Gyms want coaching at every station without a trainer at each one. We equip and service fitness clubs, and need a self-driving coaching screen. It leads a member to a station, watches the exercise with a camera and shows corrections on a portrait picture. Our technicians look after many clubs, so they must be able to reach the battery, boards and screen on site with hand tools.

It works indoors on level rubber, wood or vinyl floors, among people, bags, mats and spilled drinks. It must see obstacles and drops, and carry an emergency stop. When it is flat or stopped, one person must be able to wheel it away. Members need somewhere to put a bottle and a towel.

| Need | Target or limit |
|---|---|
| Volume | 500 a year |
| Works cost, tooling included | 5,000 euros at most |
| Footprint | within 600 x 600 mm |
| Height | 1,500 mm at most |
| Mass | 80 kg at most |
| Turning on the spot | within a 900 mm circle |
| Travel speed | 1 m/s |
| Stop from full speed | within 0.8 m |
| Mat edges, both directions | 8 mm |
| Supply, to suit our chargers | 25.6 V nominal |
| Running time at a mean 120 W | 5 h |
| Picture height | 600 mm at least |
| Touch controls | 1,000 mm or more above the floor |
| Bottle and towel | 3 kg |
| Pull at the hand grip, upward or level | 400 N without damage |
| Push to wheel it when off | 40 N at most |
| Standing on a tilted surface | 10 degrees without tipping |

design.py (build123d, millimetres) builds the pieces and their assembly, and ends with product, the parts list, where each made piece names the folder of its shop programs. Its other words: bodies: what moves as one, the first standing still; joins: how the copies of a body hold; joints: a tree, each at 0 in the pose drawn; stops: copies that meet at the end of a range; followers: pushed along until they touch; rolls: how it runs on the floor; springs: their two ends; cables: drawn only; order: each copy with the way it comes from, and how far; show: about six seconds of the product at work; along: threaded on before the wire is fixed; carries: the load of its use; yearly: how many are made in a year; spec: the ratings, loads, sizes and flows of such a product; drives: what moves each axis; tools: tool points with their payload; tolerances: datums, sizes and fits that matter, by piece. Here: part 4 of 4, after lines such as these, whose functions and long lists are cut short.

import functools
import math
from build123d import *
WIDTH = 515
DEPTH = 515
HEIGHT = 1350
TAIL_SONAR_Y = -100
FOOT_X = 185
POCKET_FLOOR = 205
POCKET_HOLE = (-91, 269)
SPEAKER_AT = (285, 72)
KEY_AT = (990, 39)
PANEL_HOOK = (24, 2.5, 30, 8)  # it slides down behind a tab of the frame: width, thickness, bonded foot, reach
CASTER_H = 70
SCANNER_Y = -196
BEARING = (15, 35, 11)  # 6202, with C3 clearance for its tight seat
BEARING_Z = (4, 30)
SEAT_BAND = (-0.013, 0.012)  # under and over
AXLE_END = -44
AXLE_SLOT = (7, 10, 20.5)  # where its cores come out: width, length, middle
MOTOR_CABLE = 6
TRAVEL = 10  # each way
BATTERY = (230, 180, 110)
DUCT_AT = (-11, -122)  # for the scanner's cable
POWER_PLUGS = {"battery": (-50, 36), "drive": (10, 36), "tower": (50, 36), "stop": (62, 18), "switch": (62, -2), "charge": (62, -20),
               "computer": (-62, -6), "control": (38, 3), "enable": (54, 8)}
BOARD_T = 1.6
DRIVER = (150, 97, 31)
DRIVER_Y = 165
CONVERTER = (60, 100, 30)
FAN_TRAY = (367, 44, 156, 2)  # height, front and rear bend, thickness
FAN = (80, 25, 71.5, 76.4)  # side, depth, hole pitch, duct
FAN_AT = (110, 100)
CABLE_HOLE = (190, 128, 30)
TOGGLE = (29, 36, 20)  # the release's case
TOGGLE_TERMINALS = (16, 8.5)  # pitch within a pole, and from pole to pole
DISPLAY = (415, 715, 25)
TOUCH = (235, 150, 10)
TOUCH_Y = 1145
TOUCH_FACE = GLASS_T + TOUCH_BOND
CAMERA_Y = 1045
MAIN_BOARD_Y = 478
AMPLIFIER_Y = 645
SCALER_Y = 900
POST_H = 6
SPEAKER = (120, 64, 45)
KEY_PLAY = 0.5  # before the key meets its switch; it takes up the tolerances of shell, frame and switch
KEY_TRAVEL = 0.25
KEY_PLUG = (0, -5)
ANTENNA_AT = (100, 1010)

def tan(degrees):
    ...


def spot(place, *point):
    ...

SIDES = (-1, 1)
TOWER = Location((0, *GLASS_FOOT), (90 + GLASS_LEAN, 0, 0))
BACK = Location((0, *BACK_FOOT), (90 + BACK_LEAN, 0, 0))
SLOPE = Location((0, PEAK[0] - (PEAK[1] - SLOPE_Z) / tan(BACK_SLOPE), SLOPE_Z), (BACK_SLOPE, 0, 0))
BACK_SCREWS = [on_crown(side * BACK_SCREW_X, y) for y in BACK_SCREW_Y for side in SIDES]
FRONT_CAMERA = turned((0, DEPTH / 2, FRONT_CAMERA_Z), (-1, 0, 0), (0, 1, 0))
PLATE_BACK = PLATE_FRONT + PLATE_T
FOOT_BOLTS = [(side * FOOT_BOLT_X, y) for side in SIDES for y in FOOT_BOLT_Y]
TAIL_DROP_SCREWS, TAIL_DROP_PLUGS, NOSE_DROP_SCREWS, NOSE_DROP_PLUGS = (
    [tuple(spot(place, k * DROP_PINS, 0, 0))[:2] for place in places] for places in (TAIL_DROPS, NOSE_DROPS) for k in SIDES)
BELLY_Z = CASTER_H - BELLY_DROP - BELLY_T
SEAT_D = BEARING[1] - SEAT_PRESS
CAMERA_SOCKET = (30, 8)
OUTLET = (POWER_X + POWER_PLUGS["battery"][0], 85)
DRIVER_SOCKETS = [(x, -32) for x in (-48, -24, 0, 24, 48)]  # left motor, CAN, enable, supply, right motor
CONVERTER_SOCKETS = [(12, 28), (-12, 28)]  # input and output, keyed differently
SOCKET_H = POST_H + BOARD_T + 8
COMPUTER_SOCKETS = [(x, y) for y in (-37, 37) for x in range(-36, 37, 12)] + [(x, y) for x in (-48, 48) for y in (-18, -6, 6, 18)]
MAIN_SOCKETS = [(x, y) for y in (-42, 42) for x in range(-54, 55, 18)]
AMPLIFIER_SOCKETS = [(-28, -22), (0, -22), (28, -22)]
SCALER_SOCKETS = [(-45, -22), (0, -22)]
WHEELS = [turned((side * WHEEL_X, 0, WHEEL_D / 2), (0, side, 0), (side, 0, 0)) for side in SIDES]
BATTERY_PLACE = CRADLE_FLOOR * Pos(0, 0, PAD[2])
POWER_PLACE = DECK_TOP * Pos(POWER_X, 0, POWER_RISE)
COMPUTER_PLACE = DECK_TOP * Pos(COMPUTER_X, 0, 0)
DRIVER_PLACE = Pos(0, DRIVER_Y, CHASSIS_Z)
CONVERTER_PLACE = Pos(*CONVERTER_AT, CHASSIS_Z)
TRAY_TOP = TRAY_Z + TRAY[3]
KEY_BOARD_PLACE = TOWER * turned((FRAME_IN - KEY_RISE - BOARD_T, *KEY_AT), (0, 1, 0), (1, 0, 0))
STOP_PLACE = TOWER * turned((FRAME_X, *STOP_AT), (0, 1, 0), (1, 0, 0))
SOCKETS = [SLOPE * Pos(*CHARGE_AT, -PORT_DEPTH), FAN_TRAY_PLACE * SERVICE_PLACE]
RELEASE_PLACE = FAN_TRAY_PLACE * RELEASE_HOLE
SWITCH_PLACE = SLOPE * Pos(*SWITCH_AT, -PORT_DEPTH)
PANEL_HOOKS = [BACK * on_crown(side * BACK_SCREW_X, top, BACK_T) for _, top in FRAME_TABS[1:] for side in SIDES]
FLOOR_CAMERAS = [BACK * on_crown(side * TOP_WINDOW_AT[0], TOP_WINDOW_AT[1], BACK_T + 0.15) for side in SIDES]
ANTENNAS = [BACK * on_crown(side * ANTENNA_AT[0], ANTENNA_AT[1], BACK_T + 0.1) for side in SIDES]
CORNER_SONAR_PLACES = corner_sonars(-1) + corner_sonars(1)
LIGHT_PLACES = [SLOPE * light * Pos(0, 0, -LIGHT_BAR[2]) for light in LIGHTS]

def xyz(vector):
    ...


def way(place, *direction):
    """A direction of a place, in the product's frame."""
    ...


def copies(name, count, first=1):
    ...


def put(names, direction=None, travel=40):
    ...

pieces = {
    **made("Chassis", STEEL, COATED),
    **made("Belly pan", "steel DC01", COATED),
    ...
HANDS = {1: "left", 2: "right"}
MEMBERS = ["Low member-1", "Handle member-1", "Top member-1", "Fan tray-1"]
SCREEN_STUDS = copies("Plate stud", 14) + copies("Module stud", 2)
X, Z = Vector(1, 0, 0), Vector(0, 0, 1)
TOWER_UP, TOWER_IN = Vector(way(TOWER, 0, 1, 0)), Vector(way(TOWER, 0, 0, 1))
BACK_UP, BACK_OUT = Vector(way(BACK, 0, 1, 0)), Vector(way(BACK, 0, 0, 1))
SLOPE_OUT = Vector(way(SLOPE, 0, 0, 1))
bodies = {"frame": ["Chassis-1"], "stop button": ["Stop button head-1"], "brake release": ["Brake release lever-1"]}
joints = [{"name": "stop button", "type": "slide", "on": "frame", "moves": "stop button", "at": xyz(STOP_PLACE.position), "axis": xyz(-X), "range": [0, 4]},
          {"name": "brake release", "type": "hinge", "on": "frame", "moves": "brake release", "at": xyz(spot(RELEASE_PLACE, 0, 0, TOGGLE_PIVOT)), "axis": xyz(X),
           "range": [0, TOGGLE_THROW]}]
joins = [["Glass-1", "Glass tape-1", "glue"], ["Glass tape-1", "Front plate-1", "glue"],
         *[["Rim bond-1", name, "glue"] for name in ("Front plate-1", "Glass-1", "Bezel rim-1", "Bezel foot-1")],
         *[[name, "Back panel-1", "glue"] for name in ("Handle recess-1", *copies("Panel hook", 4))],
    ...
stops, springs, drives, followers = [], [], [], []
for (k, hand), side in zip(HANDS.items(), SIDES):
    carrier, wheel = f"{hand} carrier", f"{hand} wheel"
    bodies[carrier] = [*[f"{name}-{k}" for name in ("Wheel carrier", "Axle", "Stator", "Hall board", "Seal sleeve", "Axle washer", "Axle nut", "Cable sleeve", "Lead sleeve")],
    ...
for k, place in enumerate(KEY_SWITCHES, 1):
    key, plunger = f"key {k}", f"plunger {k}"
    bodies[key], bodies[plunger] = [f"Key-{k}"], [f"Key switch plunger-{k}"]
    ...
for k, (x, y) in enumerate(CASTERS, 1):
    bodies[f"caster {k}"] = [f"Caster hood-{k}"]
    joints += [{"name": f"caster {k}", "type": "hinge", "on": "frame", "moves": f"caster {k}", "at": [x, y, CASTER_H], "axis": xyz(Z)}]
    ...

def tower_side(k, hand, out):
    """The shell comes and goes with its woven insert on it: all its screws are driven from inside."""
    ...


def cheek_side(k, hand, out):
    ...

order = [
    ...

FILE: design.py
    {"group": "tower", "steps": [
        put("Side frame left-1"), put(MEMBERS, X, 60), put("Side frame right-1", X, 60), put(copies("Grommet", 3), TOWER_UP, 15),
        put("Front baffle-1", -TOWER_IN), put("Rear baffle-1", TOWER_IN),
        *[put([f"Fan frame-{k}", f"Fan rotor-{k}"], TOWER_UP) for k in HANDS], put(copies("Fan screw", 8), -TOWER_UP, 20),
        put("Service socket-1", TOWER_IN, 20), put("Socket nut-2", -TOWER_IN, 20),
        put(["Brake release body-1", "Brake release lever-1"], -TOWER_IN), put("Brake release nut-1", TOWER_IN),
        *[{"put": [f"Speaker-{k}"], "path": [xyz(inward * 90), xyz(-TOWER_UP * 30), xyz(-TOWER_IN * 150)]} for k, inward in zip(HANDS, (X, -X))],
        put(copies("Speaker screw", 2), X), put(copies("Speaker screw", 2, 3), -X),
        put(copies("Key board spacer", 2), -X), put("@keys", -X), put(copies("Key board screw", 2), -X),
        put(["Stop button body-1", "Stop button head-1"], X), put("Stop button nut-1", -X), put("Stop button contacts-1", -X)]},
    put("@tower", Z, 200),
    *[{"put": [name], "path": [xyz(Z * 50), [0, math.copysign(250, y), 0]]} for name, (x, y) in zip(copies("Foot bolt", 8), FOOT_BOLTS)],
    *tower_side(1, "left", -X), *tower_side(2, "right", X), put("Top cap-1", TOWER_UP, 60), put(copies("Top cap screw", 4), -TOWER_UP),
    {"group": "glass", "steps": [put("Glass-1"), put("Optical bond-1", TOWER_IN), put("Touch display-1", TOWER_IN)]},
    {"group": "screen", "steps": [
        put("Front plate-1"), put(SCREEN_STUDS, -TOWER_IN, 20), put(["Main display-1", "Coaching camera-1"], TOWER_IN),
        put(copies("Display nut", 4) + copies("Module nut", 2), TOWER_IN), put("Board tray-1", TOWER_IN), put(copies("Tray screw", 4), TOWER_IN),
        put(["Application computer-1", "Amplifier-1", "Display driver-1"], TOWER_IN), put(copies("Board screw", 12), TOWER_IN),
        # Plate and glass are laid against the fences of one jig. It then holds the rim, whose legs are trimmed to suit, while the gap is filled from behind.
        put("Glass tape-1", -TOWER_IN), put("@glass", -TOWER_IN), put(["Bezel rim-1", "Bezel foot-1"], -TOWER_IN), {"put": ["Rim bond-1"], "in_place": "poured"}]},
    put("@screen", -TOWER_IN, 90), put(copies("Plate nut", 10), TOWER_IN),
    {"put": ["Battery-1"], "path": [xyz(Z * 55), [0, -400, 0]]},
    {"group": "clamp", "steps": [put("Battery clamp-1"), put(copies("Clamp pad", 2), -Z, 10)]},
    {"put": ["@clamp"], "path": [xyz(Z * 20), [0, -400, 0]]}, put(copies("Clamp screw", 2), Z),
    {"group": "back", "steps": [
        put("Back panel-1"), put("Handle recess-1", -BACK_OUT),
        *[put(name, way(place, 0, 0, -1)) for name, place in zip(copies("Panel hook", 4) + copies("Floor camera", 2) + copies("Antenna", 2), PANEL_HOOKS + FLOOR_CAMERAS + ANTENNAS)]]},
    # The panel is laid on the tabs a little high, and slides down onto its hooks.
    {"put": ["@back"], "path": [xyz(BACK_UP * (PANEL_HOOK[3] + 1)), xyz(BACK_OUT * 25), xyz(BACK_UP * 90), xyz(BACK_OUT * 150)]},
    put(copies("Handle post", 4), BACK_OUT, 60), put("Handle loop-1", BACK_OUT), put(copies("Handle screw", 4), BACK_OUT, 50),
    *[put(name, way(BACK * place, 0, 0, 1), 20) for name, place in zip(copies("Back panel screw", 4), BACK_SCREWS)], put("Round cap-1", BACK_OUT),
    {"group": "tail", "steps": [
        put("Base cover-1"), put(["Pocket seal-1", "Camera gasket-1"], -SLOPE_OUT, 200), put(["Depth camera-1", "Tail sonar-1"], -SLOPE_OUT), put(copies("Camera screw", 2) + copies("Sonar screw", 2), -SLOPE_OUT),
        put(copies("Light bar", 2), way(LIGHT_PLACES[0], 0, 0, 1), 15), put(copies("Light strip", 2), way(LIGHT_PLACES[0], 0, 0, -1), 15),
        put(["Charging socket-1", "Main switch-1"], SLOPE_OUT, 50), put("Socket nut-1", -SLOPE_OUT, 20), put("Oval cap-1", SLOPE_OUT)]},
    put("@tail", SLOPE_OUT, 160), put(copies("Cover screw", 2), -X), put(copies("Cover screw", 2, 3), X),
    # The leads of skirt and cheeks lie in the base with slack, and are plugged into each sensor just before its cover goes on.
    {"group": "nose", "steps": [put("Front skirt-1"), put("Depth camera-2", (0, -1, 0)), put(copies("Camera screw", 2, 3), (0, -1, 0))]},
    put("@nose", (0, 1, 0), 50), put(copies("Skirt screw", 2), (0, 1, 0), 50),
    *cheek_side(1, "left", -X), *cheek_side(2, "right", X),
    # The pocket's opening is the hatch over both boards: all leads are plugged in through it, and it is closed last.
    put("Pocket-1", SLOPE_OUT, 200), put("Pocket bush-1", X), put("Pocket screw-1", X), put("Pocket bush-2", -X), put("Pocket screw-2", -X)]


def lead(d, finish, corners, first_body="frame", on_first=0):
    """A cable through corners, bent round each at 3.6 diameters; its first points may lie on a moving body."""
    points = [Vector(corner) for corner in corners]
    ways = [(b - a).normalized() for a, b in zip(points, points[1:])]
    through = [(points[0], ways[0])]
    for point, before, after in zip(points[1:], ways, ways[1:]):
        run = 3.6 * d * tan(before.get_angle(after) / 2)
        if (point - before * run - through[-1][0]).dot(before) > 1:
            through.append((point - before * run, before))
        through.append((point + after * run, after))
    if (points[-1] - through[-1][0]).dot(ways[-1]) < 1:
        through.pop()
    through.append((points[-1], ways[-1]))
    return {"d": d, "finish": finish, "through": [[first_body if k < on_first else "frame", xyz(p), xyz(v)] for k, (p, v) in enumerate(through)]}


def within(place, *points):
    return [spot(place, *point) for point in points]


def plug(place, socket, seat, height):
    """The way out of a socket on a board: its seat, and a corner that far above the board's place."""
    return within(place, (*socket, seat), (*socket, height))


def power_plug(name, height):
    return plug(POWER_PLACE, POWER_PLUGS[name], BOARD_T, height)


def computer_plug(k, height):
    return plug(COMPUTER_PLACE, COMPUTER_SOCKETS[k], SOCKET_H, height)[::-1]


def driver_plug(k, height):
    return plug(DRIVER_PLACE, DRIVER_SOCKETS[k], DRIVER[2], height)[::-1]


def converter_plug(k, height):
    return plug(CONVERTER_PLACE, CONVERTER_SOCKETS[k], CONVERTER[2], height)


def tray_plug(y, socket, height):
    return plug(TOWER * Pos(0, y, TRAY_TOP), socket, SOCKET_H, height)


def riser(side, dx, dz, top, low=200):
    """Up the tower, through a hole in the fan tray."""
    return within(TOWER, *[(side * (CABLE_HOLE[0] + dx), y, CABLE_HOLE[1] + dz) for y in (low, top)])


def lane(k, x, top):
    """From the application computer's upper row, under the handle member."""
    return tray_plug(MAIN_BOARD_Y, MAIN_SOCKETS[7 + k], 36) + within(TOWER, (x, 600, 76), (x, 690, 55), (x, top, 55))


# Supply rails
#   25.6 V pack, 30 Ah, 30 A fuse: battery lead to the power board; the charging lead joins it there through a 7.5 A fuse and a diode (5 A charger).
#       The pack reports its charge, current and temperature to the navigation computer by a CAN lead.
#   25.6 V drives, 30 A peak, through the relay to the motor driver. The relay's coil needs the main switch, the stop button's first contact,
#       the computer's RUN line, a charged bus and an empty charging socket: the charger's plug bridges the third pin to ground.
#       Only the computer's START pulse charges the bus, through 10 ohms, so after a stop the drives stay off until it is reset on the screen.
#       The stop button's second contact, behind the main switch too, feeds the driver's safe torque off input, whatever the relay does.
#       The computer reads bus, stop and pilot pin by the control lead, and won't start again if the bus stays up with the relay off.
#       Each motor's cable holds three phases of 1 mm2 (6 A rated, 15 A peak) and eight cores for Hall sensors and encoder; its plug is crimped on last.
#       The driver brakes into its chopper; once it is cut off it closes the phases through 1.5 ohms, which drags about 120 N at 1 m/s. There is no friction brake: it is for level floors.
#       Two phases of each motor run from the driver's plug through the brake release, behind the round cap, and back. With its lever down the motors are open:
#       they can neither brake nor drive, and 25 N on the handle wheels the robot, whether it is off, flat or stopped.
#   25.6 V logic (20 to 29.2 V), 6 A, behind the main switch and a 7.5 A fuse: the board's two converters, and by an XT30 plug the tower converter.
#       The main switch carries only the gate current of a MOSFET on the board, which switches this rail and charges its capacitors softly.
#   24 V, regulated, 6 A, of which 100 W are used at most: from the tower converter to the application computer, and from it to amplifier, display driver and fans.
#   12 V, 3 A, from the power board's converter: the navigation computer.
#   5 V, 3 A, from the power board's converter, through the navigation computer: scanner, depth cameras, sonars, drop sensors and light strips.
#   Data: CAN to the motor driver, Ethernet up the left side; coaching and floor cameras, touch display, keys and antennas go to the application computer.
# Speeds, with ramps of 1 m/s2
#   Wedge first 1 m/s, only over floor that the floor cameras have seen: they see it from 0.9 m ahead outward, and a stop takes 0.7 m with their 0.2 s of delay.
#   Without them 0.4 m/s: a stop takes 88 mm, and the tail's drop sensors look 118 mm ahead of the casters.
#   Screen first 0.3 m/s: a stop takes 51 mm, and the nose's drop sensors look 100 mm ahead of the casters.
#   The driver brakes with no more than the rated 5 N m a wheel, so that no caster lifts in a stop from 1 m/s.
POWER, DATA, SIGNAL = "red plastic", "blue plastic", "grey plastic"
cables = [
    lead(7, POWER, within(BATTERY_PLACE, (OUTLET[0], -BATTERY[1] / 2 - 6, OUTLET[1])) + power_plug("battery", BATTERY_PLACE.position.Z + OUTLET[1] - POWER_PLACE.position.Z)[::-1]),
    lead(7, POWER, power_plug("drive", 58) + [(140, -104, 163), (140, DRIVER_Y - 32, 163)] + driver_plug(3, 85)),
    lead(3, "yellow plastic", power_plug("enable", 47) + [(146, -115, 152), (146, DRIVER_Y - 46, 152), (14, DRIVER_Y - 46, 152)] + driver_plug(2, 74)),
    lead(3, SIGNAL, power_plug("control", 42) + computer_plug(21, 50)),
    lead(3, DATA, within(BATTERY_PLACE, *[(OUTLET[0] - 8, -BATTERY[1] / 2 - y, OUTLET[1] + 3) for y in (6, 50)]) + computer_plug(17, 73)),
    lead(4, POWER, power_plug("computer", 32) + computer_plug(19, 40)),
    lead(4, POWER, within(SOCKETS[0], (0, 0, -12), (0, 0, -32)) + power_plug("charge", 22)[::-1]),
    lead(4, POWER, within(SWITCH_PLACE, (7, 0, -20), (7, 0, -38)) + power_plug("switch", 32)[::-1]),
    lead(6, POWER, power_plug("tower", 38) + [(150, -75, 143), (150, 120, 143)] + converter_plug(0, 65)[::-1]),
    lead(6, POWER, converter_plug(1, 72) + riser(1, -5, 4, 436) + tray_plug(MAIN_BOARD_Y, MAIN_SOCKETS[6], 92)[::-1]),
    lead(5, "yellow plastic", power_plug("stop", 20) + [(151, -105, 125), (151, 82, 125)] + riser(1, 5, 4, 575)
         + within(STOP_PLACE, (-50, 0, -56), (0, 0, -56), (0, 0, -28))),
    lead(4, DATA, driver_plug(1, 85)[::-1] + [(-140, DRIVER_Y - 32, 163), (-140, -110, 163)] + computer_plug(12, 66)),
    lead(5, DATA, computer_plug(9, 43)[::-1] + [(-152, -110, 140), (-152, 80, 140)] + riser(-1, -5, 4, 436) + tray_plug(MAIN_BOARD_Y, MAIN_SOCKETS[0], 92)[::-1]),
    lead(3, DATA, [(DUCT_AT[0], SCANNER_Y + 35.3, 61), *[(DUCT_AT[0], DUCT_AT[1] - 5, z) for z in (61, 140)]] + computer_plug(20, 43)),
    lead(2.5, DATA, within(SLOPE, (*CAMERA_SOCKET, -15), (*CAMERA_SOCKET, -50)) + computer_plug(3, 68)),
    lead(2.5, DATA, within(FRONT_CAMERA, (*CAMERA_SOCKET, -15), (*CAMERA_SOCKET, -26), (30, 21, -32), (30, 21, -42))
         + [(-30, 180, 151), (-30, 170, 215), (-70, 170, 215), (-70, 180, 151), (-146, 180, 151), (-146, -110, 151)] + computer_plug(11, 54)),
    lead(2.5, SIGNAL, within(SLOPE, (-12, TAIL_SONAR_Y + 12.5, -14), (-12, TAIL_SONAR_Y + 32, -14)) + computer_plug(2, 40)),
    lead(4, DATA, within(SOCKETS[1], (0, 0, -12), (0, 0, -32)) + tray_plug(MAIN_BOARD_Y, MAIN_SOCKETS[3], 88)[::-1]),
    lead(4, POWER, tray_plug(MAIN_BOARD_Y, MAIN_SOCKETS[10], 36) + tray_plug(AMPLIFIER_Y, AMPLIFIER_SOCKETS[1], 36)[::-1]),
    lead(5, DATA, lane(2, -60, 812) + within(TOWER, (-45, 838, 78)) + tray_plug(SCALER_Y, SCALER_SOCKETS[0], 38)[::-1]),
    lead(2, SIGNAL, tray_plug(SCALER_Y, SCALER_SOCKETS[1], 26) + within(TOWER, (0, SCALER_Y - 85, 66), (0, SCALER_Y - 85, PLATE_BACK + DISPLAY[2]))),
    lead(4, DATA, lane(1, -88, TOUCH_Y) + within(TOWER, (-88, TOUCH_Y, TOUCH_FACE + TOUCH[2]))),
    lead(3, DATA, lane(4, 80, CAMERA_Y) + within(TOWER, (0, CAMERA_Y, 55), (0, CAMERA_Y, PLATE_BACK + 12))),
    lead(2.5, SIGNAL, lane(5, 112, KEY_AT[0]) + within(KEY_BOARD_PLACE, (*KEY_PLUG, -12), (*KEY_PLUG, 0)))]

for (k, hand), side in zip(HANDS.items(), SIDES):
    wheel, light, camera, antenna = WHEELS[k - 1], LIGHT_PLACES[k - 1], FLOOR_CAMERAS[k - 1], ANTENNAS[k - 1]
    (tail_x, tail_y), (nose_x, nose_y) = TAIL_DROP_PLUGS[k - 1], NOSE_DROP_PLUGS[k - 1]
    outer, inner = CORNER_SONAR_PLACES[2 * k - 2:2 * k]
    sockets = {"light": (1, 4), "tail drop": (0, 5), "nose drop": (7, 13), "outer": (15, 18), "inner": (14, 6)}
    ends = {name: computer_plug(pair[k - 1], 28 + 5 * n) for n, (name, pair) in enumerate(sockets.items())}
    cables += [
        # Inside the axle the jacket ends, and the cores turn through the slot one by one: three phases, and two twists of four for the sensors.
        *[lead(1.7, POWER, within(wheel, (x, 15, AXLE_SLOT[2] + 1.5), (x, -1, AXLE_SLOT[2] + 1.5), (x, -1, 8)), f"{hand} carrier", 9) for x in (-1.75, 0, 1.75)],
        *[lead(1.8, SIGNAL, within(wheel, (x, 15, AXLE_SLOT[2] - 0.8), (x, 1, AXLE_SLOT[2] - 0.8), (x, 1, 8)), f"{hand} carrier", 9) for x in (-1, 1)],
        lead(MOTOR_CABLE, "black rubber", within(wheel, (0, 0, 8), (0, 0, AXLE_END - 22))
             + [(side * 127, -22, 128), (side * 142, 20, 135), (side * 142, DRIVER_Y - 32, 135)] + driver_plug(4 * k - 4, 57), f"{hand} carrier", 3),
        lead(MOTOR_CABLE, "black rubber", within(DRIVER_PLACE * Pos(*DRIVER_SOCKETS[4 * k - 4]), *[(-side * 7, y, z) for y, z in ((0, DRIVER[2]), (0, 55), (18, 90))])
             + within(RELEASE_PLACE, *[(side * TOGGLE_TERMINALS[0] / 2, -TOGGLE_TERMINALS[1] / 2, -TOGGLE[2] - z) for z in (40, 8)])),
        lead(2, SIGNAL, within(light, (0, 2.5, -1.2), (0, 18, -1.2)) + [(side * FOOT_X, -243, 100), (side * FOOT_X, -228, 125), (side * 130, -212, 125), (ends["light"][0].X, -212, 125)] + ends["light"]),
        lead(2, SIGNAL, [(tail_x, tail_y, BELLY_Z + 6), (tail_x, tail_y, 60), (tail_x, -237, 60), (tail_x, -237, 100), (tail_x, -207, 130), (ends["tail drop"][0].X, -207, 130)] + ends["tail drop"]),
        lead(2, SIGNAL, [(nose_x, nose_y, CASTER_H + 6), (nose_x, nose_y, 105), (side * 150, nose_y, 105), (side * 150, -83, 105),
                         *[(ends["nose drop"][0].X, -83, z) for z in (105, ends["nose drop"][0].Z)]] + ends["nose drop"]),
        lead(1.5, SIGNAL, within(outer, (0, 0, -6.5), (0, 0, -19)) + [(side * 237, -221, 107), (side * 221, -221, 107), (side * 221, -185, 180), (side * 193, -185, 180),
                                                                     (side * 193, -212, 140), (ends["outer"][0].X - 12, -212, 140)] + ends["outer"]),
        lead(1.5, SIGNAL, within(inner, (0, 0, -6.5), (0, 0, -20)) + [(side * 217, -226, 113), (side * 217, -191, 180), (side * 197, -191, 180),
                                                                     (side * 197, -216, 145), (ends["inner"][0].X - 12, -216, 145)] + ends["inner"]),
        lead(2, SIGNAL, within(TOWER, (side * (FAN_AT[0] - FAN[0] / 2), FAN_TRAY[0] + 12, FAN_AT[1]), (side * 18, FAN_TRAY[0] + 12, FAN_AT[1])) + tray_plug(MAIN_BOARD_Y, MAIN_SOCKETS[3 + side], 60)[::-1]),
        lead(3, POWER, tray_plug(AMPLIFIER_Y, AMPLIFIER_SOCKETS[1 + side], 60) + riser(side, 0, -6, 345, 560)
             + within(TOWER, *[(side * 205, 315, z) for z in (CABLE_HOLE[1] - 6, SPEAKER_AT[1] + SPEAKER[1] / 2)])),
        lead(2.5, SIGNAL, lane(3 + 3 * side, side * 128, 1150) + within(camera, (-side * 70, 0, -8), (-side * 23, 0, -8))),
        lead(1.2, "black plastic", within(TOWER, *[(side * 66, MAIN_BOARD_Y, z) for z in (TRAY_TOP + POST_H + BOARD_T, 62)], (side * ANTENNA_AT[0], MAIN_BOARD_Y, 62), (side * ANTENNA_AT[0], 1060, 62))
             + within(antenna, (0, -45, -8), (0, -18, -1.6)))]

product = {
    "name": "P1 fitness robot",
    "yearly": 500,
    "pieces": pieces,
    "bodies": bodies,
    "joins": joins,
    "joints": joints,
    "stops": stops,
    "springs": springs,
    "followers": followers,
    "drives": drives,
    "rolls": {"along": [0, -1, 0], "wheels": [["left wheel", "Tyre-1"], ["right wheel", "Tyre-2"], *[[f"caster wheel {n}", f"Caster wheel-{n}"] for n in range(1, 9)]]},
    "tools": [{"on": "Pocket-1", "at": [0, POCKET_HOLE[0], POCKET_FLOOR], "payload_kg": 3}],
    "cables": cables,
    "order": order,
    "tolerances": {name: {"general": "ISO 2768-mK", "features": [{"at": [SEAT_D / 2, 0, z + BEARING[2] / 2], "size": list(SEAT_BAND)}]}
                   for name, z in zip(("Hub cover", "Hub shell"), BEARING_Z)},
    "show": [{"light": True, "move": {"key 1": KEY_PLAY + KEY_TRAVEL}, "seconds": 0.3},
             {"move": {"key 1": 0}, "seconds": 0.3},
             {"move": {"roll": 500, "left fan": 1080, "right fan": 1080}, "seconds": 2},
             {"move": {"left suspension": TRAVEL, "right suspension": TRAVEL}, "seconds": 0.5},
             {"move": {"left suspension": 0, "right suspension": 0}, "seconds": 0.5},
             {"move": {f"caster {k}": 180 for k in range(1, 5)}, "seconds": 1},
             {"move": {"roll": 0, "left fan": 2160, "right fan": 2160}, "seconds": 2}],
    "carries": [{"on": ["Pocket-1"], "newtons": 30}],
    "spec": {"size": [WIDTH, DEPTH, HEIGHT], "grams": 70000, "volts": 25.6, "watts": 120, "run_hours": 5,
             "loads": [{"on": "Handle loop-1", "newtons": 400, "way": [0, 0, 1]}, {"on": "Handle loop-1", "newtons": 400, "way": [0, -1, 0]}]},
}
